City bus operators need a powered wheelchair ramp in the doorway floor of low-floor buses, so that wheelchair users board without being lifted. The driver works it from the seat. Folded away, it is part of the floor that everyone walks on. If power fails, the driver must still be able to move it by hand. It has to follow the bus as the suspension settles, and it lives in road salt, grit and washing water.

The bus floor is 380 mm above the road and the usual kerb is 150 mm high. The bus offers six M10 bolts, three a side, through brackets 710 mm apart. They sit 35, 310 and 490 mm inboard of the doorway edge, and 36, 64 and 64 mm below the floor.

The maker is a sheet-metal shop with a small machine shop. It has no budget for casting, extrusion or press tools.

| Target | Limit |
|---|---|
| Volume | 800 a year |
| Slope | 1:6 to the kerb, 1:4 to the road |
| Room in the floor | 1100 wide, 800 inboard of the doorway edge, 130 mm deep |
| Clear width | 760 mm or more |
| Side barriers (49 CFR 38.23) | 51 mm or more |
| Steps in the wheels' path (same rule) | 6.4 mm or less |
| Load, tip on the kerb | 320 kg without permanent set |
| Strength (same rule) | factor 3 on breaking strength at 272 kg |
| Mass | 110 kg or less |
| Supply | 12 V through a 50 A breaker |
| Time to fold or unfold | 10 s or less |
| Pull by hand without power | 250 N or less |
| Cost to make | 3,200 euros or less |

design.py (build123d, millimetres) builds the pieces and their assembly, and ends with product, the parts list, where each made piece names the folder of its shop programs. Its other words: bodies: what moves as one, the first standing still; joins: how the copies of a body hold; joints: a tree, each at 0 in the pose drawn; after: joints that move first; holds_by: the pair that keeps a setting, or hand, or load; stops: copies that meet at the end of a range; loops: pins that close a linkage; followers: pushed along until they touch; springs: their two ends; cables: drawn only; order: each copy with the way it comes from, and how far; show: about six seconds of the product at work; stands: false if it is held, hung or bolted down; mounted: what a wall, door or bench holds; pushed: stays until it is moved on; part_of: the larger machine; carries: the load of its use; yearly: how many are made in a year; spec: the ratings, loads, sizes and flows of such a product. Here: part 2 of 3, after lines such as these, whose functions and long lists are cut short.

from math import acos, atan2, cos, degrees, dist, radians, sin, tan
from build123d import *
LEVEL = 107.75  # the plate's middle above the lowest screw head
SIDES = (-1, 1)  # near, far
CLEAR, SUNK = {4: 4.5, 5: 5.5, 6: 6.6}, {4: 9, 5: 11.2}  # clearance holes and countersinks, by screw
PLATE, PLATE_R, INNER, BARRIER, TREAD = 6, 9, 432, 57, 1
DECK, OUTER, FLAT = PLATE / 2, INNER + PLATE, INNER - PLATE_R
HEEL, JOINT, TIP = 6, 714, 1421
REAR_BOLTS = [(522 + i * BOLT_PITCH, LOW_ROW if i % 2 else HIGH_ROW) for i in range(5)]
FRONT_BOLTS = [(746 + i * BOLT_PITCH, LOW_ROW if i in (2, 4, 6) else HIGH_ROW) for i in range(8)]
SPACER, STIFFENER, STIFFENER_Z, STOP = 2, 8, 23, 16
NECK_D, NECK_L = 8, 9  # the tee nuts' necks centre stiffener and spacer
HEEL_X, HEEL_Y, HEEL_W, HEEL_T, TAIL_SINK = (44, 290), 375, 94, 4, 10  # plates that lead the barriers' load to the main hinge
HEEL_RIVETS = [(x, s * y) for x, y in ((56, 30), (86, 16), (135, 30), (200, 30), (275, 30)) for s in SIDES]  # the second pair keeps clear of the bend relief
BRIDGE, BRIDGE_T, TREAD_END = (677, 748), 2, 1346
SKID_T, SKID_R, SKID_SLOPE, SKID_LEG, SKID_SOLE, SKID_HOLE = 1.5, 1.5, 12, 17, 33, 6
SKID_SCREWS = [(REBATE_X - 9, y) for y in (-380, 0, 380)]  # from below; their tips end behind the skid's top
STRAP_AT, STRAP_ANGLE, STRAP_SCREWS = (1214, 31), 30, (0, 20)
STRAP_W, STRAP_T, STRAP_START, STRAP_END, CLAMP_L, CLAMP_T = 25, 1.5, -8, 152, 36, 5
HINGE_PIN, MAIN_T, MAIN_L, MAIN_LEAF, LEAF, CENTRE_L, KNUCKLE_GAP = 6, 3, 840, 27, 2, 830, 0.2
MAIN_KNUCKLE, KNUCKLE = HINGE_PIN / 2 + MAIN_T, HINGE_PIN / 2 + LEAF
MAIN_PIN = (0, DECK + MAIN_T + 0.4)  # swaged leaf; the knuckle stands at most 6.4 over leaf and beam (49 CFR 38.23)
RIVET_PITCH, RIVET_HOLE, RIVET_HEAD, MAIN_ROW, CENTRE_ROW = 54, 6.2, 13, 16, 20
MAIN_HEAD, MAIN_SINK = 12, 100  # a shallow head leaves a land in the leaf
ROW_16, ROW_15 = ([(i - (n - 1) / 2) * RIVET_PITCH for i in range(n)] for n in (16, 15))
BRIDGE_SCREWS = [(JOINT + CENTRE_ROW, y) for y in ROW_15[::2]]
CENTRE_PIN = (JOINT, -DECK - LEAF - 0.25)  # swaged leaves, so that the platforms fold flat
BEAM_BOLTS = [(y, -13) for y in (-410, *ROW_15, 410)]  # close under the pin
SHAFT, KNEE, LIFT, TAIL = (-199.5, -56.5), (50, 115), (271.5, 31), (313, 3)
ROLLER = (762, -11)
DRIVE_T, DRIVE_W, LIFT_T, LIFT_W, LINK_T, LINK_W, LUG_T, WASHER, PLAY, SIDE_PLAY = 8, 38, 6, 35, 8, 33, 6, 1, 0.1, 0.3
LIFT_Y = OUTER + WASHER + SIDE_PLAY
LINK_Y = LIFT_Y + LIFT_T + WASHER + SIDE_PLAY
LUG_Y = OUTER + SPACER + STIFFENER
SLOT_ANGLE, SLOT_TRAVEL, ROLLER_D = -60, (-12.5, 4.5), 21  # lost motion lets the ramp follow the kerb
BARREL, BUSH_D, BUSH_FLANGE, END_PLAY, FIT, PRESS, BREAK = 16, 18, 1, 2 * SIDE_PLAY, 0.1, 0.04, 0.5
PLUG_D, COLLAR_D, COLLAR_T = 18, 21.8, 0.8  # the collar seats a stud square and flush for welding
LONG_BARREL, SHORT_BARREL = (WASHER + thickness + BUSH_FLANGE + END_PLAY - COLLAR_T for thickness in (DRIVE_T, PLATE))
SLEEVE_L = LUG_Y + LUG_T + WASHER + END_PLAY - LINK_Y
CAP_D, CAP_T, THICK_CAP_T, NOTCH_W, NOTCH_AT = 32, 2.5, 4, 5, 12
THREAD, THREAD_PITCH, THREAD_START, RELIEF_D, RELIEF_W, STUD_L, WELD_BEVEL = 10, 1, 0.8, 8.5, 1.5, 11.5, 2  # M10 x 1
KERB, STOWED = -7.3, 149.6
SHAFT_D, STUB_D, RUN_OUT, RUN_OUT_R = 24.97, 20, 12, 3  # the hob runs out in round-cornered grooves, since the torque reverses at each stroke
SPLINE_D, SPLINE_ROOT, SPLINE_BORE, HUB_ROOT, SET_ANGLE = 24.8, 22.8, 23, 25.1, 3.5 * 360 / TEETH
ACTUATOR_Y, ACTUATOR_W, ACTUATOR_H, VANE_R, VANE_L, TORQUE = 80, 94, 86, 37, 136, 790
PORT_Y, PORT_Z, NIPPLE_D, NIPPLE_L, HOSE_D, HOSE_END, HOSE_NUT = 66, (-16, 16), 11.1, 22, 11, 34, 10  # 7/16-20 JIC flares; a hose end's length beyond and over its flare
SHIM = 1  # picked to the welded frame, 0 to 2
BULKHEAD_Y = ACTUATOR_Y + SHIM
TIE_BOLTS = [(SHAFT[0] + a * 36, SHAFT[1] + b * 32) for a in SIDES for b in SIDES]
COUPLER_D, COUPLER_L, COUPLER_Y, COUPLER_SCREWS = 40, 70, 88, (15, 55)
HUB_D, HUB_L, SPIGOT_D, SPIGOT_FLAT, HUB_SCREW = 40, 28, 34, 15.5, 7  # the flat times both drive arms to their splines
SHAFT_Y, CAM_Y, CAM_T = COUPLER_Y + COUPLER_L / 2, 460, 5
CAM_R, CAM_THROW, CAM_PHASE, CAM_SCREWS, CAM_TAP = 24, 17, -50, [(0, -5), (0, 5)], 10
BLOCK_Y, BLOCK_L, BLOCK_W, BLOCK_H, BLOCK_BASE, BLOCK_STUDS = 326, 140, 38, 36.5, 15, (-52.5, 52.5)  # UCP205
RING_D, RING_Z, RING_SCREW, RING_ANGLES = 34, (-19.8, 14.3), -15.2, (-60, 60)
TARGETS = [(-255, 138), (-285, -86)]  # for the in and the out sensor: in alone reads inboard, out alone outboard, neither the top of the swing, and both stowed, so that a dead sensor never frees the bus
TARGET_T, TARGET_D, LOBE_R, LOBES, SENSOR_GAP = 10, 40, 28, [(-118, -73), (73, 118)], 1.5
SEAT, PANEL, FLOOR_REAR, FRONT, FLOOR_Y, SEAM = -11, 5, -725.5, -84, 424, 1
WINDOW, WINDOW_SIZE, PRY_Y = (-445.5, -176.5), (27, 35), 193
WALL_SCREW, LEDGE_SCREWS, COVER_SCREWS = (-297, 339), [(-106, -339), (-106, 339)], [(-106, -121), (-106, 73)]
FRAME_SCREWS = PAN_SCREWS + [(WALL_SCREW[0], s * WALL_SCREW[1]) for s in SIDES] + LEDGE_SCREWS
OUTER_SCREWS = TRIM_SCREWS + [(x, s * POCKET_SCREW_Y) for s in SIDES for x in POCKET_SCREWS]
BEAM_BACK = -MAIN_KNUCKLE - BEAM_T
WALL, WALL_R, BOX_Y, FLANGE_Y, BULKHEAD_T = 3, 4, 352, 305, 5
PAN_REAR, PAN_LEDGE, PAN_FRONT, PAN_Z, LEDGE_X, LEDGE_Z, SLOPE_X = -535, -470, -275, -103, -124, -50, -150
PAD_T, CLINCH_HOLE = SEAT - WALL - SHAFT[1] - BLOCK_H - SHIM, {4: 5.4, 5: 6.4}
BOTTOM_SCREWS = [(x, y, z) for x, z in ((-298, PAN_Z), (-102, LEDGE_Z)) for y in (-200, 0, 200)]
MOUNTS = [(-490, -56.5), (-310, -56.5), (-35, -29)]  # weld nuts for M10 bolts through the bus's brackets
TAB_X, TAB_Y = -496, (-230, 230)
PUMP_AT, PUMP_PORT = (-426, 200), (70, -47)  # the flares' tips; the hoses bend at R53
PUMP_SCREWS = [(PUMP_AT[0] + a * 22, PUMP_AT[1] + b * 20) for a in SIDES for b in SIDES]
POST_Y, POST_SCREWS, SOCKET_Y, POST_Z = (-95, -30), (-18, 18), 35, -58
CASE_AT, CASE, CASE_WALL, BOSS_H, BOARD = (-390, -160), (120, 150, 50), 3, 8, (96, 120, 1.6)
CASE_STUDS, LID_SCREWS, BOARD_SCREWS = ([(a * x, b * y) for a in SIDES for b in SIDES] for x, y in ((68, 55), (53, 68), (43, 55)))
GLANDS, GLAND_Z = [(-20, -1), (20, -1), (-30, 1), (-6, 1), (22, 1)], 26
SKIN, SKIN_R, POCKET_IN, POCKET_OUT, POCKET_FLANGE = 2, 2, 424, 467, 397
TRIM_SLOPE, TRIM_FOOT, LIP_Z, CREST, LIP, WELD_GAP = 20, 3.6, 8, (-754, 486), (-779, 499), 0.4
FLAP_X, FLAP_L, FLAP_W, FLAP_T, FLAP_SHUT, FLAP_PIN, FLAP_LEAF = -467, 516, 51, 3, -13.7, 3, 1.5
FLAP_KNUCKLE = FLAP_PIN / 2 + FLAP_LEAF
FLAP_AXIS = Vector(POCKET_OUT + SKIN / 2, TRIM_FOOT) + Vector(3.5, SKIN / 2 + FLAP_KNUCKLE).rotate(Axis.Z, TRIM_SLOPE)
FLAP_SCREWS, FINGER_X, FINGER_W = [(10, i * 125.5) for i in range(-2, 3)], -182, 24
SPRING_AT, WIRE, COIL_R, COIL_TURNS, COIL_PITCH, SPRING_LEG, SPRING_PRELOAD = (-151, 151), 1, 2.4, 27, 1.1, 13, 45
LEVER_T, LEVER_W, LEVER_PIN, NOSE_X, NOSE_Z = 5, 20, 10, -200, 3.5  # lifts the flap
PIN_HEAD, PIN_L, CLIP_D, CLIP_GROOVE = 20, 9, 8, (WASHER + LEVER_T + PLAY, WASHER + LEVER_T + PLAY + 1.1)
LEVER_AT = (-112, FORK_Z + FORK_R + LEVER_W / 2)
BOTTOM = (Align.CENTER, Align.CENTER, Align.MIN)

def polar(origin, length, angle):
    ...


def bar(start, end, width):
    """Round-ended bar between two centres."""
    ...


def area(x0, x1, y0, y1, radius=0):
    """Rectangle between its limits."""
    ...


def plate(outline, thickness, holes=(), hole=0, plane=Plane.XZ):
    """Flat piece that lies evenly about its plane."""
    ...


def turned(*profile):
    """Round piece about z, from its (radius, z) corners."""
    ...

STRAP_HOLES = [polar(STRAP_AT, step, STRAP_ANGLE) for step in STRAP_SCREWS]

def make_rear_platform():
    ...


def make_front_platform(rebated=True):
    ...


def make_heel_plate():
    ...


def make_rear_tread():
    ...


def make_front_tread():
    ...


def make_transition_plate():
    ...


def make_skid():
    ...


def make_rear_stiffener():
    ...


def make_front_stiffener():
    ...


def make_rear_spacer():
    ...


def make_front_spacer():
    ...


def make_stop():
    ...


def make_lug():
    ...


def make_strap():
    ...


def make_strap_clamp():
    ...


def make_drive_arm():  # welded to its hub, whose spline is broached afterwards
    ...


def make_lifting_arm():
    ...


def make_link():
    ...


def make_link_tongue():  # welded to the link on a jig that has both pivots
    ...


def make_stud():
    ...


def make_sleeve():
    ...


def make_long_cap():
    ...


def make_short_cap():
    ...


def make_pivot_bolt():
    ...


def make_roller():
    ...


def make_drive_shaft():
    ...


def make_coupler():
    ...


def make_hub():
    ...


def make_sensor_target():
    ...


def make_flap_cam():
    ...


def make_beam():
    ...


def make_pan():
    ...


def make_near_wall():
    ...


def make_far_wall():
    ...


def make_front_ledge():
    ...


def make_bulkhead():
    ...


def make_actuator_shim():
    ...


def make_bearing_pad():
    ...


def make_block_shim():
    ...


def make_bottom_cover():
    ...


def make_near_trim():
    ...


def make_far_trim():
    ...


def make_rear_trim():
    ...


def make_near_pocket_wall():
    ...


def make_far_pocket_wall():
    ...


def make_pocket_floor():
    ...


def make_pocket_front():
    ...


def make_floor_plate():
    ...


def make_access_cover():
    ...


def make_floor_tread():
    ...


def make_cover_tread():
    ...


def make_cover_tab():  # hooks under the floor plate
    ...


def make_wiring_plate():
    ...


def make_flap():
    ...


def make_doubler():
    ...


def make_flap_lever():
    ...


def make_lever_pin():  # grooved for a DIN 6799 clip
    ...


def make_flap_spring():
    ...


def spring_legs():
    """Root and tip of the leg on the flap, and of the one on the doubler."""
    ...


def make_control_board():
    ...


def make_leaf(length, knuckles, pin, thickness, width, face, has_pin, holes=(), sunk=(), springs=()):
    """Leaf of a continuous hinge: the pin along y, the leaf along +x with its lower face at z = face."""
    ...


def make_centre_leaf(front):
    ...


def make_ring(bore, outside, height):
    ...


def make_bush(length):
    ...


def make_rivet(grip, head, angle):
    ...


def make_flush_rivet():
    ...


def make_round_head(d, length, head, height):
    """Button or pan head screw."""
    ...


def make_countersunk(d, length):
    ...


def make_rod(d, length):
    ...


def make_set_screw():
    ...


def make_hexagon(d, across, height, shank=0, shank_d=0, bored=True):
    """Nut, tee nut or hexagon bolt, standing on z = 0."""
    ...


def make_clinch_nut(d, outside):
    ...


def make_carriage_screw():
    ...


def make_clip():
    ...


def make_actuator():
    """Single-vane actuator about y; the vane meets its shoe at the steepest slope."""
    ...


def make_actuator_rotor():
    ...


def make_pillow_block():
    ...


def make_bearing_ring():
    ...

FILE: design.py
def make_pump():
    """Power unit standing on z = 0: pump block, motor, tank, valve block with its coils and needle valves, contactor."""
    with BuildPart() as part:
        Box(76, 70, 78, align=BOTTOM)
        with Locations((0, 85, 40)):
            Box(74, 100, 74)
        with Locations((69, 2, 39)):
            Box(62, 66, 70)
        with Locations(Plane.XZ * Pos(0, 40, 35)):
            Cylinder(37, 115, align=BOTTOM)
        with Locations(*[Plane.XZ * Pos(72, z, -105) for z in (22, 56)]):
            Cylinder(15, 70, align=BOTTOM)
        with Locations(*[Pos(100, 2, z) * FORWARD for z in (22, 56)]):
            add(make_hexagon(0, 17, 6, bored=False))
            add(make_rod(6, 16))
        with Locations(*[Pos(*PUMP_PORT, SHAFT[1] + z - PAN_FLOOR) * Rot(-90, 0, 0) for z in PORT_Z]):
            add(make_rod(NIPPLE_D, NIPPLE_L))
        with Locations((52, -128, 12)):
            Cylinder(21, 46, align=BOTTOM)
        with Locations((56, -138, 58), (56, -118, 58)):
            Cylinder(4, 12, align=BOTTOM)
        with Locations(*[(x - PUMP_AT[0], y - PUMP_AT[1]) for x, y in PUMP_SCREWS]):
            Hole(6 / 2, 14)
    return part.part


def make_post():
    with BuildPart() as part:
        add(plate(bar(*[(0, y) for y in POST_SCREWS], 24), 6, [(0, y) for y in POST_SCREWS], 5, Plane.XY.offset(3)))
        add(turned((0, -28), (4, -28), (4, -12), (9, -12), (9, 12), (4, 12), (4, 28), (0, 28)))  # M8 studs
    return part.part


def make_socket():
    return turned((0, -16), (8, -16), (8, 0), (12, 0), (12, 3), (9, 3), (9, 16), (7, 16), (7, 5), (0, 5))


def make_gland():
    with BuildPart() as part:
        add(make_hexagon(6.5, 15, 3.5, 8, 12))
        add(turned((3.25, 3.5), (6, 3.5), (6, 5.5), (8.4, 5.5), (8.4, 17), (6, 21), (3.25, 21)))
    return part.part


def make_hose_end():
    """Swivel nut and crimped ferrule; the flare's tip seats at z = 0."""
    with BuildPart() as part:
        with Locations((0, 0, -HOSE_NUT)):
            add(make_hexagon(NIPPLE_D, 14.3, HOSE_NUT))
        add(make_hexagon(4, 14.3, 6))
        add(turned((2, 6), (4.5, 6), (4.5, 9), (7.5, 9), (7.5, HOSE_END), (2, HOSE_END)))
    return part.part


def make_case():
    w, l, h = CASE
    with BuildPart() as part:
        Box(w, l, h, align=BOTTOM)
        Box(w + 32, l - 20, CASE_WALL, align=BOTTOM)
        with Locations((0, 0, CASE_WALL)):
            Box(w - 2 * CASE_WALL, l - 2 * CASE_WALL, h, align=BOTTOM, mode=Mode.SUBTRACT)
        for places, d, height, pilot, depth in ((LID_SCREWS, 10, h, 2.8, 16), (BOARD_SCREWS, 7, CASE_WALL + BOSS_H, 2.4, 9)):
            with Locations(*places):
                Cylinder(d / 2, height, align=BOTTOM)
            with Locations(*[(x, y, height) for x, y in places]):
                Hole(pilot / 2, depth)
        with Locations(*CASE_STUDS):
            Hole(CLEAR[4] / 2)
        with Locations(*[Pos(x, s * l / 2, GLAND_Z) * Rot(90, 0, 0) for x, s in GLANDS]):
            Hole(12.2 / 2, CASE_WALL)
    return part.part


def make_case_lid():
    return plate(area(-CASE[0] / 2, CASE[0] / 2, -CASE[1] / 2, CASE[1] / 2), CASE_WALL, LID_SCREWS, 3.8, Plane.XY)


# Places

def at(x=0, y=0, z=0):
    return Pos(x, y, z + LEVEL)


def side(point, y, s, outward=1, angle=0):
    """On a point of the side view, y from the centre line on side s; z points outward or inward, x at the angle."""
    return at(point[0], s * y, point[1]) * Rot(0, -angle, 0) * Rot(-90 * s * outward, 0, 0)


def on_shaft(y, s, angle=CAM_PHASE):
    return side(SHAFT, y, s, 1, angle)


def radial(place, z, angle, d=SPLINE_D):
    """Set screw whose tip bears on the shaft."""
    return place * Pos(0, 0, z) * Rot(0, 0, angle) * Rot(0, 90, 0) * Pos(0, 0, d / 2 + 8)


def on_flap_pin(s, angle=0):
    """On a flap's hinge pin; x points toward the centre line, raised by the angle."""
    return Pos(FLAP_X, s * FLAP_AXIS.X, FLAP_AXIS.Y) * Rot(0, 0, -90 * s) * Rot(0, -angle, 0)


def on_trim(s):
    """On a flap's hinge pin; x points up the trim's slope."""
    return on_flap_pin(s) * Rot(0, 0, 180) * Rot(0, -TRIM_SLOPE, 0)


DOWN, REARWARD, FORWARD = Rot(180, 0, 0), Rot(0, -90, 0), Rot(0, 90, 0)
PAN_FLOOR = PAN_Z + WALL
ON_CASE = at(*CASE_AT, PAN_FLOOR)
ON_MAIN_PIN = at(MAIN_PIN[0], 0, MAIN_PIN[1])
SENSOR_X, SENSOR_L = SHAFT[0] - LOBE_R - SENSOR_GAP, 65
FLARE_X, FLARE = SHAFT[0] - ACTUATOR_W / 2 - NIPPLE_L, Vector(PUMP_AT) + Vector(PUMP_PORT)
TIE_Y = BULKHEAD_Y + BULKHEAD_T
SET_SCREWS = [*[radial(on_shaft(COUPLER_Y, s), z, turn * SET_ANGLE) for s in SIDES for z in COUPLER_SCREWS for turn in SIDES],
              *[radial(on_shaft(OUTER - HUB_L, s), HUB_SCREW, turn * SET_ANGLE) for s in SIDES for turn in SIDES],
              *[radial(on_shaft(BLOCK_Y, s, -90), RING_SCREW, angle, SHAFT_D) for s in SIDES for angle in RING_ANGLES],
              *[radial(on_shaft(-y, -1, angle), 0, 180, SHAFT_D) for y, angle in TARGETS]]
CLINCH_NUTS = [*[at(x, y, SEAT - WALL) * DOWN for x, y in FRAME_SCREWS], *[at(x, y, z + WALL) for x, y, z in BOTTOM_SCREWS],
               *[at(x, y, SEAT - SKIN) * DOWN for x, y in OUTER_SCREWS],
               *[at() * on_trim(s) * Pos(u, along, -FLAP_KNUCKLE - SKIN) * DOWN for s in SIDES for u, along in FLAP_SCREWS]]
STUDS = [side(point, y, s, way) for s in SIDES for point, y, way in ((KNEE, LIFT_Y, -1), (LIFT, LIFT_Y, -1), (TAIL, LIFT_Y + LIFT_T, 1))]

if __name__ == "__main__":
    clinch_nut, small_clinch_nut, rivet, set_screw = make_clinch_nut(5, 8.7), make_clinch_nut(4, 7.9), make_rivet(PLATE + LEAF, RIVET_HEAD, 90), make_set_screw()
    flush_rivet, carriage_screw, tee_nut, stud = make_flush_rivet(), make_carriage_screw(), make_hexagon(6, 15, 2.5, NECK_L, NECK_D), make_stud()
    button_5x8, button_5x14, button_6x12, button_6x20 = (make_round_head(d, length, head, 0.55 * d) for d, length, head in ((5, 8, 9.5), (5, 14, 9.5), (6, 12, 10.5), (6, 20, 10.5)))
    sunk_5x12, sunk_4x12, sunk_4x8 = (make_countersunk(d, length) for d, length in ((5, 12), (4, 12), (4, 8)))
    thrust_washer, shaft, coupler, hub = make_ring(COLLAR_D + 0.2, CAP_D, WASHER), make_drive_shaft(), make_coupler(), make_hub()
    flap_leaves = [make_leaf(FLAP_L, 41, FLAP_PIN, FLAP_LEAF, 16, -FLAP_KNUCKLE, fixed, [(FLAP_SCREWS, CLEAR[5])] * fixed, springs=SPRING_AT) for fixed in (True, False)]
    assembly = Compound(children=[
        at() * make_pan(),  # Pan-1
        at() * make_near_wall(),  # Near wall-1
        at() * make_far_wall(),  # Far wall-1
        at() * make_front_ledge(),  # Front ledge-1
        at() * make_beam(),  # Beam-1
        *[at(y=s * (BULKHEAD_Y + BULKHEAD_T / 2)) * make_bulkhead() for s in SIDES],  # Bulkhead
        *[at(SHAFT[0], s * BLOCK_Y, SEAT - WALL - PAD_T / 2) * make_bearing_pad() for s in SIDES],  # Bearing pad
        *[at(SHAFT[0] + x, s * BLOCK_Y, SEAT - WALL - PAD_T) * DOWN * make_rod(10, 35) for s in SIDES for x in BLOCK_STUDS],  # Weld stud
        *[side(p, BOX_Y, s, -1) * make_hexagon(10, 17, 8, 1.2, 12.3) for s in SIDES for p in MOUNTS],  # Weld nut
        *[place * clinch_nut for place in CLINCH_NUTS],  # Clinch nut
        *[at(x, y, SEAT - WALL) * DOWN * small_clinch_nut for x, y in COVER_SCREWS],  # Cover nut
        at() * make_bottom_cover(),  # Bottom cover-1

        *[at(x, y, z - SKIN) * DOWN * button_5x8 for x, y, z in BOTTOM_SCREWS],  # Bottom screw
        at(SHAFT[0], 0, SHAFT[1]) * make_actuator(),  # Actuator-1
        at(SHAFT[0], 0, SHAFT[1]) * make_actuator_rotor(),  # Actuator rotor-1
        *[at(y=s * (ACTUATOR_Y + SHIM / 2)) * make_actuator_shim() for s in SIDES],  # Actuator shim
        *[side(p, TIE_Y + 1.6, -1) * make_hexagon(8, 13, 5.3, 190, 8, False) for p in TIE_BOLTS],  # Tie bolt
        *[side(p, TIE_Y, s) * make_ring(8.4, 16, 1.6) for s in SIDES for p in TIE_BOLTS],  # Tie washer
        *[side(p, TIE_Y + 1.6, 1) * make_hexagon(8, 13, 9) for p in TIE_BOLTS],  # Tie nut
        *[on_shaft(COUPLER_Y, s) * coupler for s in SIDES],  # Coupler
        *[on_shaft(SHAFT_Y, s) * shaft for s in SIDES],  # Drive shaft
        *[on_shaft(-y, -1, angle) * make_sensor_target() for y, angle in TARGETS],  # Sensor target
        *[at(SHAFT[0], s * BLOCK_Y, SHAFT[1]) * make_pillow_block() for s in SIDES],  # Pillow block

        *[at(SHAFT[0], s * BLOCK_Y, SHAFT[1] + BLOCK_H + SHIM / 2) * make_block_shim() for s in SIDES],  # Block shim
        *[on_shaft(BLOCK_Y, s, -90) * make_bearing_ring() for s in SIDES],  # Bearing ring
        *[at(SHAFT[0] + x, s * BLOCK_Y, SHAFT[1] + BLOCK_H - BLOCK_BASE) * DOWN * make_ring(10.5, 20, 2) for s in SIDES for x in BLOCK_STUDS],  # Block washer
        *[at(SHAFT[0] + x, s * BLOCK_Y, SHAFT[1] + BLOCK_H - BLOCK_BASE - 2) * DOWN * make_hexagon(10, 16, 11.4) for s in SIDES for x in BLOCK_STUDS],  # Block nut
        *[place * set_screw for place in SET_SCREWS],  # Set screw
        *[on_shaft(OUTER - HUB_L, s) * hub for s in SIDES],  # Hub
        *[at(y=s * (OUTER - DRIVE_T / 2)) * make_drive_arm() for s in SIDES],  # Drive arm
        *[on_shaft(CAM_Y, s) * make_flap_cam() for s in SIDES],  # Flap cam
        *[on_shaft(CAM_Y + CAM_T, s) * Pos(p) * sunk_4x12 for s in SIDES for p in CAM_SCREWS],  # Cam screw
        at(*PUMP_AT, PAN_FLOOR) * make_pump(),  # Pump-1
        *[at(x, y, PAN_Z) * DOWN * button_6x12 for x, y in PUMP_SCREWS],  # Pump screw
        *[at(SENSOR_X, y, SHAFT[1]) * REARWARD * make_rod(12, SENSOR_L) for y, _ in TARGETS],  # Sensor
        *[at(x, y, SHAFT[1]) * way * make_hexagon(12, 18, 6) for x, way in ((PAN_FRONT - WALL, REARWARD), (PAN_FRONT, FORWARD)) for y, _ in TARGETS],  # Sensor nut
        *[at(PAN_REAR, y, POST_Z) * REARWARD * make_post() for y in POST_Y],  # Battery post
        *[at(PAN_REAR + WALL, y + step, POST_Z) * FORWARD * button_5x8 for y in POST_Y for step in POST_SCREWS],  # Post screw
        at(PAN_REAR, SOCKET_Y, POST_Z) * REARWARD * make_socket(),  # Vehicle socket-1
        at(PAN_REAR + WALL, SOCKET_Y, POST_Z) * FORWARD * make_hexagon(16, 24, 8),  # Socket nut-1
        ON_CASE * make_case(),  # Controller case-1
        ON_CASE * Pos(0, 0, CASE[2] + CASE_WALL / 2) * make_case_lid(),  # Controller lid-1
        ON_CASE * Pos(0, 0, CASE_WALL + BOSS_H) * make_control_board(),  # Control board-1
        *[ON_CASE * Pos(x, y, CASE_WALL + BOSS_H + BOARD[2]) * make_round_head(2.9, 9.5, 5.5, 2.3) for x, y in BOARD_SCREWS],  # Board screw
        *[ON_CASE * Pos(x, y, CASE[2] + CASE_WALL) * make_round_head(3.5, 16, 6.6, 2.7) for x, y in LID_SCREWS],  # Lid screw
        *[ON_CASE * Pos(x, s * CASE[1] / 2, GLAND_Z) * Rot(-90 * s, 0, 0) * make_gland() for x, s in GLANDS],  # Gland
        *[ON_CASE * Pos(x, s * (CASE[1] / 2 - CASE_WALL), GLAND_Z) * Rot(90 * s, 0, 0) * make_hexagon(12, 17, 5) for x, s in GLANDS],  # Gland nut
        *[Pos(0, 0, SHAFT[1] + z) * place * make_hose_end() for place in (at(FLARE_X, PORT_Y) * REARWARD, at(*FLARE) * Rot(90, 0, 0)) for z in PORT_Z],  # Hose end
        *[ON_CASE * Pos(x, y, -WALL) * make_rod(4, 15) for x, y in CASE_STUDS],  # Case stud
        *[ON_CASE * Pos(x, y, CASE_WALL) * make_ring(4.3, 9, 0.8) for x, y in CASE_STUDS],  # Case washer
        *[ON_CASE * Pos(x, y, CASE_WALL + 0.8) * make_hexagon(4, 7, 5) for x, y in CASE_STUDS],  # Case nut
        at() * make_rear_trim(),  # Rear trim-1
        at() * make_near_trim(),  # Near trim-1
        at() * make_far_trim(),  # Far trim-1
        at() * make_near_pocket_wall(),  # Near pocket wall-1
        at() * make_far_pocket_wall(),  # Far pocket wall-1
        *[at(y=s * (POCKET_IN + POCKET_OUT) / 2) * make_pocket_floor() for s in SIDES],  # Pocket floor
        *[at(y=s * (POCKET_IN + POCKET_OUT) / 2) * make_pocket_front() for s in SIDES],  # Pocket front
        *[side(LEVER_AT, POCKET_OUT, s, -1) * make_lever_pin() for s in SIDES],  # Lever pin
        *[at(y=s * (POCKET_OUT - WASHER - LEVER_T / 2)) * make_flap_lever() for s in SIDES],  # Flap lever
        *[side(LEVER_AT, POCKET_OUT - CLIP_GROOVE[0], s, -1, -90) * make_clip() for s in SIDES],  # Lever clip
        at(z=SEAT) * make_floor_plate(),  # Floor plate-1
        at(z=SEAT + PANEL + TREAD / 2) * make_floor_tread(),  # Floor tread-1
        *[at(x, y, SEAT + PANEL) * sunk_5x12 for x, y in FRAME_SCREWS + OUTER_SCREWS],  # Floor screw
        at(z=SEAT) * make_access_cover(),  # Access cover-1
        at(z=SEAT + PANEL + TREAD / 2) * make_cover_tread(),  # Cover tread-1
        *[at(TAB_X, y, SEAT - WALL / 2) * make_cover_tab() for y in TAB_Y],  # Cover tab
        at(*WINDOW, SEAT - WALL / 2) * make_wiring_plate(),  # Wiring plate-1
        *[at(x, y, SEAT + PANEL) * sunk_4x12 for x, y in COVER_SCREWS],  # Cover screw
        *[at() * on_trim(s) * flap_leaves[0] for s in SIDES],  # Flap hinge
        *[at() * on_flap_pin(s, FLAP_SHUT) * flap_leaves[1] for s in SIDES],  # Flap hinge leaf
        *[at(FLAP_X - FLAP_L / 2, s * FLAP_AXIS.X, FLAP_AXIS.Y) * FORWARD * make_rod(FLAP_PIN, FLAP_L) for s in SIDES],  # Flap pin
        *[at(0, s * FLAP_AXIS.X, FLAP_AXIS.Y) * Rot(90 + s * (90 - FLAP_SHUT), 0, 0) * make_flap() for s in SIDES],  # Flap
        *[at() * on_trim(s) * Pos(0, 0, -FLAP_LEAF / 2) * make_doubler() for s in SIDES],  # Doubler
        *[at() * on_trim(s) * Pos(p) * button_5x8 for s in SIDES for p in FLAP_SCREWS],  # Flap screw
        *[at() * on_flap_pin(s) * Pos(0, y) * make_flap_spring() for s in SIDES for y in SPRING_AT],  # Flap spring
        ON_MAIN_PIN * FORWARD * make_leaf(MAIN_L, 65, HINGE_PIN, MAIN_T, 38, -MAIN_KNUCKLE, True, [([(MAIN_PIN[1] - z, y) for y, z in BEAM_BOLTS], CLEAR[6])]),  # Main hinge-1
        ON_MAIN_PIN * make_leaf(MAIN_L, 65, HINGE_PIN, MAIN_T, MAIN_LEAF, DECK - MAIN_PIN[1], False, sunk=[(MAIN_ROW, y) for y in ROW_16]),  # Main hinge leaf-1
        *[at(MAIN_T - MAIN_KNUCKLE, y, z) * FORWARD * button_6x20 for y, z in BEAM_BOLTS],  # Hinge screw
        *[at(BEAM_BACK, y, z) * REARWARD * make_hexagon(6, 10, 7) for y, z in BEAM_BOLTS],  # Hinge nut
        at() * make_rear_platform(),  # Rear platform-1
        at() * make_front_platform(),  # Front platform-1
        at(JOINT, 0, CENTRE_PIN[1]) * Rot(0, 0, 180) * make_centre_leaf(False),  # Centre hinge-1
        at(JOINT, 0, CENTRE_PIN[1]) * make_centre_leaf(True),  # Centre hinge leaf-1
        *[at(MAIN_ROW, y, DECK + MAIN_T) * make_rivet(PLATE + MAIN_T, MAIN_HEAD, MAIN_SINK) for y in ROW_16],  # Main rivet
        *[at(JOINT + s * CENTRE_ROW, y, DECK) * rivet for s, row in zip(SIDES, (ROW_15, ROW_16)) for y in row],  # Rivet
        *[at(y=s * HEEL_Y, z=-DECK - HEEL_T) * make_heel_plate() for s in SIDES],  # Heel plate
        *[at(x, s * HEEL_Y + y, DECK) * flush_rivet for s in SIDES for x, y in HEEL_RIVETS],  # Flush rivet
        at(z=DECK + TREAD / 2) * make_rear_tread(),  # Rear tread-1
        at(z=DECK + TREAD / 2) * make_front_tread(),  # Front tread-1
        at(z=DECK + BRIDGE_T / 2) * make_transition_plate(),  # Transition plate-1
        *[at(x, y, DECK + BRIDGE_T) * button_5x8 for x, y in BRIDGE_SCREWS],  # Transition screw
        at() * make_skid(),  # Skid-1
        *[at(x, y, -DECK - SKID_T) * DOWN * sunk_4x8 for x, y in SKID_SCREWS],  # Skid screw
        *[at(y=s * (OUTER + SPACER / 2)) * make_rear_spacer() for s in SIDES],  # Rear spacer
        *[at(y=s * (OUTER + SPACER / 2)) * make_front_spacer() for s in SIDES],  # Front spacer
        *[at(y=s * (LUG_Y - STIFFENER / 2)) * make_rear_stiffener() for s in SIDES],  # Rear stiffener
        *[at(y=s * (LUG_Y - STIFFENER / 2)) * make_front_stiffener() for s in SIDES],  # Front stiffener
        *[at(JOINT - STOP / 2, s * (LUG_Y - STIFFENER / 2), STIFFENER_Z) * make_stop() for s in SIDES],  # Stop
        *[at(y=s * (LUG_Y + LUG_T / 2)) * make_lug() for s in SIDES],  # Lug
        *[side(p, INNER, s, -1) * carriage_screw for bolts in (REAR_BOLTS, FRONT_BOLTS) for s in SIDES for p in bolts],  # Carriage screw
        *[side(p, LUG_Y, s) * tee_nut for bolts in (REAR_BOLTS, FRONT_BOLTS) for s in SIDES for p in bolts],  # Tee nut
        *[side(STRAP_AT, OUTER, s, 1, STRAP_ANGLE) * make_strap() for s in SIDES],  # Strap
        *[side(STRAP_AT, OUTER + 2 * STRAP_T + CLAMP_T / 2, s, 1, STRAP_ANGLE) * make_strap_clamp() for s in SIDES],  # Strap clamp
        *[side(p, INNER, s, -1) * button_5x14 for s in SIDES for p in STRAP_HOLES],  # Strap screw
        *[at(y=s * (LIFT_Y + LIFT_T / 2)) * make_lifting_arm() for s in SIDES],  # Lifting arm
        *[place * stud for place in STUDS],  # Stud
        *[place * thrust_washer for place in STUDS + [side(ROLLER, LINK_Y, s) for s in SIDES]],  # Thrust washer
        *[place * Pos(0, 0, COLLAR_T) * make_long_cap() for place in STUDS[0::3] + STUDS[2::3]],  # Long cap
        *[place * Pos(0, 0, COLLAR_T) * make_short_cap() for place in STUDS[1::3]],  # Short cap
        *[place * Pos(0, 0, WASHER + SIDE_PLAY) * make_bush(DRIVE_T) for place in STUDS[0::3] + STUDS[2::3]],  # Long bush
        *[place * Pos(0, 0, WASHER + SIDE_PLAY) * make_bush(PLATE) for place in STUDS[1::3]],  # Short bush
        *[at(y=s * (LINK_Y + LINK_T / 2)) * make_link() for s in SIDES],  # Link
        *[at(y=s * (LINK_Y - LIFT_T / 2)) * make_link_tongue() for s in SIDES],  # Link tongue
        *[side(ROLLER, LINK_Y, s) * make_sleeve() for s in SIDES],  # Sleeve
        *[side(ROLLER, LINK_Y + SLEEVE_L, s) * make_pivot_bolt() for s in SIDES],  # Pivot bolt
        *[side(ROLLER, LUG_Y + PLAY / 2, s) * make_roller() for s in SIDES],  # Roller
        *[side(ROLLER, LUG_Y + LUG_T + SIDE_PLAY, s) * make_ring(BARREL + 0.1, 38, WASHER) for s in SIDES],  # Slot washer
    ])


def n(name, first=1, last=None, step=1):
    """Names of a run of copies."""
    return [f"{name}-{i}" for i in range(first, (last or first) + 1, step)]


def one(*names):
    return [f"{name}-1" for name in names]


def both(*names):
    return [f"{name}-{i}" for name in names for i in (1, 2)]


def spot(x, y, z):
    return [x, y, z + LEVEL]


def hinge(name, on, moves, point, y=0, **more):
    return {"name": name, "type": "hinge", "on": on, "moves": moves, "at": spot(point[0], y, point[1]), "axis": [0, -1, 0], **more}


def put(copies, way, travel=150):
    return {"put": copies, "from": list(way), "travel": travel}


def lead(copies, *path):
    return {"put": copies, "path": [list(move) for move in path]}


def group(name, first, *steps):
    return {"group": name, "steps": [{"put": first}, *steps]}


def way(place):
    """The direction of a place's z axis."""
    return [round(c, 4) for c in Plane(place).z_dir]


def made(material, finish, *names, **more):
    return {name: {"folder": name.lower().replace(" ", "_"), "material": material, "finish": finish, **more} for name in names}


def thread(d, pitch, start, end, male=False):
    return {"male": male, "d": d, "pitch": pitch, "from": list(start), "to": list(end)}

def pivot_thread(start, end, male=False):
    return thread(THREAD, THREAD_PITCH, (0, 0, start), (0, 0, end), male)


def flare_thread(tip, along, male=False):
    return thread(NIPPLE_D, 1.27, tip, Vector(tip) + Vector(along) * HOSE_NUT, male)


def unit(name, material, finish, *threads, **more):
    return {"bought": name, "material": material, "finish": finish, **({"threads": list(threads)} if threads else {}), **more}


def cable(d, finish, *through):
    return {"d": d, "finish": finish, "through": [["frame", spot(*point), list(direction)] for point, direction in through]}


def case_cable(gland, d, *onward):
    """From its terminal on the board, out through a gland."""
    x, s = GLANDS[gland]
    x, out = CASE_AT[0] + x, (0, s, 0)
    return cable(d, "black rubber", ((x, CASE_AT[1] + s * (BOARD[1] / 2 - 6), PAN_FLOOR + CASE_WALL + BOSS_H + 6), out),
                 ((x, CASE_AT[1] + s * (CASE[1] / 2 - 8), PAN_FLOOR + GLAND_Z), out), ((x, CASE_AT[1] + s * (CASE[1] / 2 + 22), PAN_FLOOR + GLAND_Z), out), *onward)


STAINLESS, STEEL, ALUMINIUM = "stainless steel 304", "structural steel S355", "aluminium 5052-H32"
ALLOY = "alloy steel 42CrMo4"  # bar bought hardened and tempered
PIVOT_STEEL = "stainless steel 420"
CLINCH_STEEL = "stainless steel 420"
UP, BELOW, AHEAD, BEHIND, UP_OUT = (0, 0, 1), (0, 0, -1), (1, 0, 0), (-1, 0, 0), (0, 0, 150)
SPLIT = (-470, -55, -72)  # where the supply cable parts into its cores
HANDS = ((1, -1, "near"), (2, 1, "far"))
ACTUATOR = f"hydraulic vane actuator {TORQUE} Nm at 96 bar, double-ended, spline DIN 5480 W25 x 1"
HINGE = "continuous hinge, stainless, welded knuckles, {} mm"
CLINCH = "self-clinching {}, hardened A286, for stainless sheet"

PATCHED = "{} with thread lock patch DIN 267-27"  # for screws whose grip is too short to keep a preload
CLINCHED = [("Pan-1", 4), ("Near wall-1", 1), ("Far wall-1", 1), ("Front ledge-1", 2), ("Pan-1", 3), ("Front ledge-1", 3), ("Rear trim-1", 3),
            ("Near pocket wall-1", 3), ("Far pocket wall-1", 3), ("Near trim-1", 5), ("Far trim-1", 5)]


def side_joins(i, hand):
    wall, trim, pocket = (f"{hand.title()} {name}-1" for name in ("wall", "trim", "pocket wall"))
    welds = [*[(wall, other) for other in ("Pan-1", "Front ledge-1", "Beam-1", f"Bearing pad-{i}")], (f"Bulkhead-{i}", "Pan-1"), (f"Bulkhead-{i}", "Front ledge-1"),
             *[(stud, f"Bearing pad-{i}") for stud in n("Weld stud", 2 * i - 1, 2 * i)], *[(nut, wall) for nut in n("Weld nut", 3 * i - 2, 3 * i)],
             (trim, "Rear trim-1"), (pocket, "Rear trim-1"), (f"Lever pin-{i}", trim),
             *[(f"{strip}-{i}", other) for strip in ("Pocket floor", "Pocket front") for other in (trim, pocket)], (f"Cover tab-{i}", "Access cover-1"),
             *[(f"{a}-{i}", f"{b}-{i}") for a, b in (("Hub", "Drive arm"), ("Link tongue", "Link"), ("Sleeve", "Link tongue"), ("Stop", "Rear stiffener"), ("Lug", "Front stiffener"), ("Flap", "Flap hinge leaf"))],
             *[(stud, f"Lifting arm-{i}") for stud in n("Stud", 3 * i - 2, 3 * i)]]
    bushes = [(f"Long bush-{i}", f"Drive arm-{i}"), (f"Long bush-{i + 2}", f"Link-{i}"), (f"Short bush-{i}", "Rear platform-1")]
    return [[*pair, "weld"] for pair in welds] + [[*pair, "press"] for pair in bushes] + [[f"Flap pin-{i}", f"Flap hinge-{i}", "crimp"], [f"Heel plate-{i}", "Rear platform-1", "glue"]]


def frame_side(i, s, hand):
    return [group(f"{hand} wall", one(f"{hand.title()} wall"), put(n("Bearing pad", i), BELOW), put(n("Weld stud", 2 * i - 1, 2 * i), BELOW), put(n("Clinch nut", 4 + i), BELOW),
                  put(n("Weld nut", 3 * i - 2, 3 * i), (0, -s, 0))),
            put([f"@{hand} wall"], (0, s, 0))]


def drive_side(i, s, hand):
    out, screws = (0, s, 0), [*range(4 * i - 3, 4 * i + 1), 7 + 2 * i, 8 + 2 * i, 11 + 2 * i, 12 + 2 * i] + [17, 18] * (s < 0)
    return [put(n("Coupler", i), out), put(n("Drive shaft", i), out), *[put(both("Sensor target"), out, 300)] * (s < 0), put(n("Pillow block", i) + n("Bearing ring", i), out, 200),
            group(f"{hand} drive arm", n("Drive arm", i), put(n("Hub", i), (0, -s, 0)), put(n("Long bush", i), (0, -s, 0))), put([f"@{hand} drive arm"], out),
            *[put(n("Set screw", k), way(SET_SCREWS[k - 1]), 400) for k in screws], put(n("Flap cam", i), out), put(n("Cam screw", 2 * i - 1, 2 * i), out)]


def pocket_side(i, s, hand):
    inward, first = (0, -s, 0), 19 + 5 * i
    return [group(f"{hand} pocket", one(f"{hand.title()} trim"), put(n("Clinch nut", first, first + 4), way(CLINCH_NUTS[first - 1])), put(n("Lever pin", i), inward),
                  put(n("Pocket floor", i) + n("Pocket front", i), inward), put(one(f"{hand.title()} pocket wall"), inward), put(n("Clinch nut", 15 + 3 * i, 17 + 3 * i), BELOW)),
            put([f"@{hand} pocket"], AHEAD)]


def flap_side(i, s, hand):
    normal = way(on_trim(s))
    return [group(f"{hand} flap", n("Flap hinge", i) + n("Flap hinge leaf", i), put(n("Flap", i), UP), put(n("Doubler", i), normal),
                  put(n("Flap spring", 2 * i - 1, 2 * i), UP), put(n("Flap pin", i), BEHIND, 600)),
            put([f"@{hand} flap"], UP), put(n("Flap screw", 5 * i - 4, 5 * i), normal)]


def platform_side(i, s, hand):
    out, inward = (0, s, 0), (0, -s, 0)
    return [put(n("Short bush", i), inward), put(n("Rear spacer", i) + n("Front spacer", i) + n("Strap", i), out),
            group(f"{hand} stop", n("Rear stiffener", i), put(n("Stop", i), AHEAD)), put([f"@{hand} stop"], out), put(n("Strap clamp", i), out),
            put(n("Carriage screw", 5 * i - 4, 5 * i) + n("Strap screw", 2 * i - 1, 2 * i), inward), put(n("Tee nut", 5 * i - 4, 5 * i), out)]


def linkage_side(i, s, hand):
    out, inward = (0, s, 0), (0, -s, 0)
    return [group(f"{hand} lifting arm", n("Lifting arm", i), put(n("Stud", 3 * i - 2, 3 * i - 1), inward), put(n("Stud", 3 * i), out), put(n("Thrust washer", 3 * i - 2, 3 * i - 1), inward)),
            put([f"@{hand} lifting arm"], out), put(n("Long cap", i) + n("Short cap", i), inward), put(n("Thrust washer", 3 * i), out),
            group(f"{hand} link", n("Link", i), put(n("Link tongue", i), inward), put(n("Sleeve", i), out), put(n("Long bush", i + 2), out)), put([f"@{hand} link"], out),
            put(n("Long cap", i + 2) + n("Thrust washer", 6 + i), out), group(f"{hand} lug", n("Front stiffener", i), put(n("Lug", i), out)), put([f"@{hand} lug"], out),
            put(n("Carriage screw", 8 * i + 3, 8 * i + 10), inward), put(n("Tee nut", 8 * i + 3, 8 * i + 10), out),
            put(n("Roller", i), out), put(n("Slot washer", i), out), put(n("Pivot bolt", i), out)]


def each_side(steps):
    return [step for hand in HANDS for step in steps(*hand)]


product = {
    "name": "Fold-out wheelchair ramp for a low-floor bus",
    "yearly": 800,
    "pieces": {
        **made(STAINLESS, "stainless steel", "Pan", "Near wall", "Far wall", "Front ledge", "Beam", "Bulkhead", "Bearing pad", "Bottom cover", "Rear trim", "Near trim", "Far trim",
               "Near pocket wall", "Far pocket wall", "Pocket floor", "Pocket front", "Lever pin", "Flap", "Doubler", "Transition plate", "Skid",
               "Rear spacer", "Front spacer", "Strap clamp", "Heel plate", "Actuator shim", "Block shim"),
        **made(PIVOT_STEEL, "stainless steel", "Long cap", threads=[pivot_thread(0, LONG_BARREL + CAP_T)]),
        **made(PIVOT_STEEL, "stainless steel", "Short cap", threads=[pivot_thread(0, SHORT_BARREL + THICK_CAP_T)]),
        **made(PIVOT_STEEL, "stainless steel", "Pivot bolt", threads=[pivot_thread(-RELIEF_W, -STUD_L, True)]),
        **made(STEEL, "zinc steel", "Stud", threads=[pivot_thread(COLLAR_T + RELIEF_W, COLLAR_T + STUD_L, True)]),
        **made(STEEL, "zinc steel", "Sleeve", threads=[pivot_thread(-LIFT_T, SLEEVE_L)]),
        **made(ALUMINIUM, "aluminium", "Rear platform", "Front platform", "Floor plate", "Access cover", "Cover tab", "Wiring plate"),
        **made(STEEL, "zinc steel", "Rear stiffener", "Front stiffener", "Stop", "Lug", "Lifting arm", "Link", "Link tongue", "Sensor target", "Flap cam", "Flap lever"),
        **made(STEEL, "yellow paint", "Drive arm", "Hub"),
        **made(ALLOY, "zinc steel", "Drive shaft", "Coupler"),
        **made("phosphor bronze", "bronze", "Roller"),
        **made("PVC", "#55575a plastic", "Rear tread", "Front tread", "Floor tread", "Cover tread"),  # self-adhesive grit sheet
        **made("fabric", "yellow fabric", "Strap"),  # polyester webbing
        **made("stainless spring steel 301", "stainless steel", "Flap spring", flexible=True),
        **made("FR4", "green plastic", "Control board"),
        **{name: {"bought": size, "finish": "stainless steel"} for name, size in {
            **dict.fromkeys(("Bottom screw", "Post screw", "Flap screw", "Transition screw"), PATCHED.format("ISO7380 M5x8")), "Pump screw": PATCHED.format("ISO7380 M6x12"),
            "Case washer": "ISO7089 M4", "Case nut": "ISO10511 M4", "Strap screw": "ISO7380 M5x14",
            "Hinge screw": "ISO7380 M6x20", "Hinge nut": "ISO7040 M6", "Floor screw": "ISO10642 M5x12", "Cover screw": "ISO10642 M4x12",
            "Cam screw": "ISO10642 M4x12", "Tie bolt": "ISO4017 M8x190", "Tie washer": "ISO7089 M8", "Tie nut": "ISO7040 M8", "Block washer": "ISO7089 M10",
            "Block nut": "ISO7040 M10", "Set screw": "ISO4026 M6x8", "Sensor nut": "ISO4035 M12x1", "Socket nut": "ISO4035 M16x1.5", "Lever clip": "DIN6799 8",
            "Skid screw": "ISO10642 M4x8", "Board screw": "TAPPING 2.9x9.5", "Lid screw": "TAPPING 3.5x16"}.items()},
        "Clinch nut": unit(CLINCH.format("nut M5"), CLINCH_STEEL, "stainless steel", thread(5, 0.8, (0, 0, 2), (0, 0, -0.9))),
        "Cover nut": unit(CLINCH.format("nut M4"), CLINCH_STEEL, "stainless steel", thread(4, 0.7, (0, 0, 2), (0, 0, -0.9))),
        "Case stud": unit(CLINCH.format("stud M4x15"), CLINCH_STEEL, "stainless steel", thread(4, 0.7, (0, 0, 2), (0, 0, 15), True)),
        "Gland": {"bought": "GLAND M12", "finish": "black plastic"},
        "Gland nut": unit("lock nut M12x1.5 for cable glands", "PA6", "black plastic", thread(12, 1.5, (0, 0, 0), (0, 0, 5))),
        "Hose end": unit("hose end JIC 7/16-20, swivel nut, crimped on 1/4 hose", STEEL, "zinc steel", flare_thread((0, 0, 0), (0, 0, -1))),
        "Weld stud": unit("weld stud ISO 13918 M10x35", STAINLESS, "stainless steel", thread(10, 1.5, (0, 0, 5), (0, 0, 35), True)),
        "Weld nut": unit("hexagon weld nut DIN 929 M10", STAINLESS, "stainless steel", thread(10, 1.5, (0, 0, -1.2), (0, 0, 8))),
        "Carriage screw": unit("carriage screw DIN 603 M6x16", STAINLESS, "stainless steel", thread(6, 1, (0, 0, -5), (0, 0, -16), True)),
        "Tee nut": unit(f"hexagon tee nut M6, neck {NECK_D} x {NECK_L}", STAINLESS, "stainless steel", thread(6, 1, (0, 0, 2.5), (0, 0, -NECK_L))),
        "Main rivet": unit(f"countersunk solid rivet 6 x 14, {MAIN_SINK} degree head, as set", STAINLESS, "stainless steel", set=True),
        "Rivet": unit("countersunk solid rivet 6 x 13, as set", STAINLESS, "stainless steel", set=True),
        "Flush rivet": unit("countersunk solid rivet 6 x 12, set flush on both sides", STAINLESS, "stainless steel", set=True),
        "Long bush": unit("flanged plain bearing 16 x 18 x 9, with grease pockets", "phosphor bronze", "bronze"),
        "Short bush": unit("flanged plain bearing 16 x 18 x 7, with grease pockets", "phosphor bronze", "bronze"),
        "Thrust washer": unit("thrust washer 22 x 32 x 1", "phosphor bronze", "bronze"),
        "Slot washer": unit("thrust washer 16 x 38 x 1", "acetal (POM)", "black plastic"),
        **{name + part: unit(HINGE.format(length), STAINLESS, "stainless steel") for name, length in (("Main hinge", MAIN_L), ("Centre hinge", CENTRE_L), ("Flap hinge", FLAP_L)) for part in ("", " leaf")},
        "Flap pin": unit(f"hinge pin {FLAP_PIN} x {FLAP_L}", STAINLESS, "stainless steel"),
        "Actuator": unit(ACTUATOR, "aluminium 6061-T6", "aluminium", *[flare_thread((FLARE_X - SHAFT[0], PORT_Y, z), AHEAD, True) for z in PORT_Z]),
        "Actuator rotor": unit(ACTUATOR, ALLOY, "steel"),
        "Pillow block": unit("pillow block UCP205", "cast iron", "dark grey paint"),
        "Bearing ring": unit("pillow block UCP205", "bearing steel 100Cr6", "steel", *[thread(6, 1, *[(*polar((0, 0), d / 2, angle), RING_SCREW) for d in (25, RING_D)]) for angle in RING_ANGLES]),
        "Pump": unit("hydraulic power unit 12 V 500 W, 1.9 l/min, 96 bar, with motor, contactor, tank, stow and deploy valves, reliefs set to 90 bar stowing and 65 deploying, "
                     "a meter-out needle and check valve in each line, and a bypass valve with a 0.8 mm orifice", "aluminium 6061-T6", "dark grey paint",
                     *[flare_thread((*PUMP_PORT, SHAFT[1] + z - PAN_FLOOR), (0, 1, 0), True) for z in PORT_Z],
                     *[thread(6, 1, (x - PUMP_AT[0], y - PUMP_AT[1], 0), (x - PUMP_AT[0], y - PUMP_AT[1], 12)) for x, y in PUMP_SCREWS], grams=8700),  # the needle valves meter the fall past the balance point, the orifice a fall without power
        "Sensor": unit("inductive proximity sensor M12, flush, 12 V, 4 mm, PNP, normally open", "brass C360", "nickel", thread(12, 1, (0, 0, 0), (0, 0, SENSOR_L - 5), True), grams=30),
        "Battery post": unit("feed-through terminal post M8, 250 A, with M5 brass inserts and boots", "PBT-GF30", "black plastic", *[thread(5, 0.8, (0, y, 0), (0, y, 6)) for y in POST_SCREWS], grams=60),  # fed through the bus's 50 A breaker
        "Vehicle socket": unit("panel socket, 5 poles, M16", "brass C360", "nickel", thread(16, 1.5, (0, 0, 0), (0, 0, -16), True), grams=25),
        "Controller case": unit("sealed flanged enclosure 150 x 120 x 53, IP67", "PC V0", "grey plastic"),
        "Controller lid": unit("lid with gasket for enclosure 150 x 120", "PC V0", "grey plastic"),
    },
    "bodies": {
        "frame": one("Pan"),
        "drive": one("Actuator rotor") + both("Coupler", "Drive shaft", "Sensor target", "Bearing ring", "Hub", "Drive arm", "Long bush", "Flap cam") + n("Set screw", 1, 18) + n("Cam screw", 1, 4),
        "rear platform": one("Rear platform", "Main hinge leaf", "Centre hinge", "Rear tread") + both("Rear spacer", "Rear stiffener", "Stop", "Short bush", "Heel plate")
        + n("Main rivet", 1, 16) + n("Rivet", 1, 15) + n("Flush rivet", 1, 20) + n("Carriage screw", 1, 10) + n("Tee nut", 1, 10),
        "front platform": one("Front platform", "Centre hinge leaf", "Front tread", "Transition plate", "Skid") + both("Front spacer", "Front stiffener", "Lug", "Strap", "Strap clamp")
        + n("Rivet", 16, 31) + n("Carriage screw", 11, 26) + n("Tee nut", 11, 26) + n("Transition screw", 1, 8) + n("Skid screw", 1, 3) + n("Strap screw", 1, 4),
        "lifting arms": both("Lifting arm", "Short cap") + n("Stud", 1, 6) + n("Thrust washer", 1, 6) + n("Long cap", 1, 4),
        "links": both("Link", "Link tongue", "Sleeve", "Pivot bolt") + n("Long bush", 3, 4) + n("Thrust washer", 7, 8),
        "rollers": both("Roller", "Slot washer"),
        **{f"{hand} lever": n("Flap lever", i) for i, s, hand in HANDS},
        **{f"{hand} flap": n("Flap", i) + n("Flap hinge leaf", i) for i, s, hand in HANDS},
    },
    "joins": [  # caps, pivot bolts, set screws and all screws in metal that have no lock nut or patch are set with threadlocker
        *[join for i, s, hand in HANDS for join in side_joins(i, hand)],
        ["Beam-1", "Front ledge-1", "weld"], ["Wiring plate-1", "Access cover-1", "weld"],
        *[[f"Clinch nut-{i + 1}", sheet, "press"] for i, sheet in enumerate(sheet for sheet, count in CLINCHED for _ in range(count))],
        *[[nut, "Front ledge-1", "press"] for nut in both("Cover nut")], *[[stud, "Pan-1", "press"] for stud in n("Case stud", 1, 4)],
        *[[f"{tread} tread-1", f"{base}-1", "glue"] for tread, base in (("Rear", "Rear platform"), ("Front", "Front platform"), ("Floor", "Floor plate"), ("Cover", "Access cover"))],  # the sheet's own acrylic adhesive, which stays elastic, over the whole face
    ],
    "joints": [  # bushes, thrust washers, rollers, slots and hinges are put together with lithium complex grease
        hinge("drive", "frame", "drive", SHAFT, range=[KERB, STOWED], after={"float": SLOT_TRAVEL[1]}, holds_by=one("Actuator", "Actuator rotor")),  # only with the bypass shut; at rest it floats, on the kerb or the floor
        hinge("swing", "frame", "rear platform", MAIN_PIN, range=[-17, 181.2], after={"float": SLOT_TRAVEL[1]}),
        hinge("fold", "rear platform", "front platform", CENTRE_PIN, range=[-180, 0]),
        hinge("lift", "rear platform", "lifting arms", LIFT, -OUTER, range=[-147.2, 4], after={"float": SLOT_TRAVEL[1]}),
        hinge("tail", "lifting arms", "links", TAIL, -LINK_Y, range=[-5.4, 144.2], after={"float": SLOT_TRAVEL[1]}),
        {"name": "float", "type": "slide", "on": "front platform", "moves": "rollers", "at": spot(ROLLER[0], -LUG_Y - LUG_T / 2, ROLLER[1]),
         "axis": [cos(radians(SLOT_ANGLE)), 0, sin(radians(SLOT_ANGLE))], "range": list(SLOT_TRAVEL), "after": {"float": SLOT_TRAVEL[1], "drive": 100}, "holds_by": "load"},
        *[hinge(f"{hand} lever", "frame", f"{hand} lever", LEVER_AT, s * (POCKET_OUT - WASHER - LEVER_T / 2), range=[-21.2, 1.2]) for i, s, hand in HANDS],
        *[{"name": f"{hand} flap", "type": "hinge", "on": "frame", "moves": f"{hand} flap", "at": spot(FLAP_X, s * FLAP_AXIS.X, FLAP_AXIS.Y), "axis": [-s, 0, 0], "range": [0, 145]} for i, s, hand in HANDS],
    ],
    "loops": [{"between": ["lifting arms", "drive"], "at": spot(KNEE[0], -OUTER, KNEE[1]), "axis": [0, 1, 0]},
              {"between": ["rollers", "links"], "at": spot(ROLLER[0], -LUG_Y - LUG_T / 2, ROLLER[1]), "axis": [0, 1, 0]}],
    "stops": [{"joint": "drive", "at": KERB, "between": one("Actuator rotor", "Actuator")}, {"joint": "drive", "at": STOWED, "between": one("Rear tread", "Floor tread")},
              {"joint": "fold", "at": 0, "between": one("Front stiffener", "Stop")}],
    "followers": [*[{"joint": f"{hand} lever", "between": n("Flap lever", i) + n("Flap cam", i), "pushed": True} for i, s, hand in HANDS],
                  *[{"joint": f"{hand} flap", "between": n("Flap", i) + n("Flap lever", i), "toward": -1} for i, s, hand in HANDS]],
    "springs": [{"copy": f"Flap spring-{2 * i - 1 + k}", **{end: [body, list((at() * on_flap_pin(s) * Pos(0, y) * Pos(tip)).position)]
                 for end, body, (_, tip) in zip(("to", "from"), (f"{hand} flap", "frame"), spring_legs())}} for i, s, hand in HANDS for k, y in enumerate(SPRING_AT)],
    "cables": [
        *[cable(HOSE_D, "black rubber", ((FLARE.X, FLARE.Y - HOSE_END, SHAFT[1] + z), (0, -1, 0)), ((FLARE_X - HOSE_END, PORT_Y, SHAFT[1] + z), AHEAD)) for z in PORT_Z],  # hydraulic hoses for 200 bar
        cable(9, "red rubber", ((PAN_REAR + 28, POST_Y[0], POST_Z), AHEAD), ((-440, -35, -32), (1, 1, 0)), ((PUMP_AT[0] + 56, PUMP_AT[1] - 138, PAN_FLOOR + 70), (0, 1, -0.3))),  # 4 AWG to the contactor
        cable(9, "black rubber", ((PAN_REAR + 28, POST_Y[1], POST_Z), AHEAD), ((PUMP_AT[0] - 15, PUMP_AT[1] - 150, PAN_FLOOR + 55), (0, 1, 0))),  # 4 AWG from the motor
        *[case_cable(k, 4, ((SENSOR_X - SENSOR_L, y, SHAFT[1]), AHEAD)) for k, (y, _) in zip((1, 0), TARGETS)],
        case_cable(2, 6, (SPLIT, BEHIND)), *[cable(2.5, "black rubber", (SPLIT, BEHIND), ((PAN_REAR + 24, y, POST_Z - 4), BEHIND)) for y in POST_Y],  # two-core supply
        case_cable(3, 6, ((-450, -10, -85), BEHIND), ((PAN_REAR + 16, SOCKET_Y, POST_Z), BEHIND)),  # requests, kneeling signal and interlock
        case_cable(4, 6, ((-335, 30, -92), (0, 1, 0)), ((PUMP_AT[0] + 70, PUMP_AT[1] - 31, -92), (0, 1, 0))),  # five cores: contactor, stow, deploy and bypass coils, return
    ],
    "order": [
        {"put": one("Pan")}, lead(n("Clinch nut", 1, 4), (0, 0, -15), (60, 0, 0), (0, 0, 60)), put(n("Clinch nut", 9, 11), UP), put(n("Case stud", 1, 4), BELOW),
        put(both("Bulkhead"), AHEAD), group("ledge", one("Front ledge"), lead(n("Clinch nut", 7, 8) + both("Cover nut"), (0, 0, -10), (80, 0, 0)), lead(n("Clinch nut", 12, 14), (0, 0, 10), (80, 0, 0))),
        put(["@ledge"], AHEAD), *each_side(frame_side), put(one("Beam"), UP),
        group("drive", one("Actuator", "Actuator rotor"), *each_side(drive_side)), put(both("Block shim"), BELOW), put(["@drive"], BELOW, 300), put(both("Actuator shim"), UP),
        put(n("Block washer", 1, 4), BELOW), put(n("Block nut", 1, 4), BELOW),
        lead(n("Tie washer", 1, 4), (0, -20, 0), UP_OUT), lead(n("Tie washer", 5, 8), (0, 20, 0), UP_OUT),
        lead(n("Tie bolt", 1, 4), (0, -195, 0), UP_OUT), lead(n("Tie nut", 1, 4), (0, 25, 0), UP_OUT),
        put(both("Battery post") + one("Vehicle socket"), BEHIND), lead(n("Post screw", 1, 4) + one("Socket nut"), (90, 0, 0), UP_OUT),
        lead(n("Sensor nut", 3, 4), (1, 0, 0), (0, 0, -100)), lead(both("Sensor"), (-70, 0, 0), UP_OUT), lead(n("Sensor nut", 1, 2), (-30, 0, 0), UP_OUT),
        lead(one("Pump"), (0, -35, 0), UP_OUT), put(n("Pump screw", 1, 4), BELOW), lead(n("Hose end", 1, 2), (-22, 0, 0), UP_OUT), lead(n("Hose end", 3, 4), (0, -15, 0), UP_OUT),
        group("controller", one("Controller case"), put(one("Control board"), UP), put(n("Board screw", 1, 4), UP), put(n("Gland", 1, 2), (0, -1, 0)), put(n("Gland", 3, 5), (0, 1, 0)),
              lead(n("Gland nut", 1, 2), (0, 6, 0), UP_OUT), lead(n("Gland nut", 3, 5), (0, -6, 0), UP_OUT), put(one("Controller lid"), UP), put(n("Lid screw", 1, 4), UP)), put(["@controller"], UP), put(n("Case washer", 1, 4), UP), put(n("Case nut", 1, 4), UP),
        put(one("Bottom cover"), BELOW), put(n("Bottom screw", 1, 6), BELOW),

        group("trim", one("Rear trim"), put(n("Clinch nut", 15, 17), BELOW), *each_side(pocket_side)), put(["@trim"], BELOW, 300),
        *[step for i, s, hand in HANDS for step in (lead(n("Flap lever", i), (0, -9 * s, 0), (0, 0, 15), (12, 0, 0), UP_OUT), put(n("Lever clip", i), UP))],
        group("cover", one("Access cover"), put(both("Cover tab") + one("Wiring plate"), BELOW), put(one("Cover tread"), UP)), put(["@cover"], UP), put(both("Cover screw"), UP),
        put(one("Floor plate"), UP), put(one("Floor tread"), UP), put(n("Floor screw", 1, 17), UP), *each_side(flap_side),
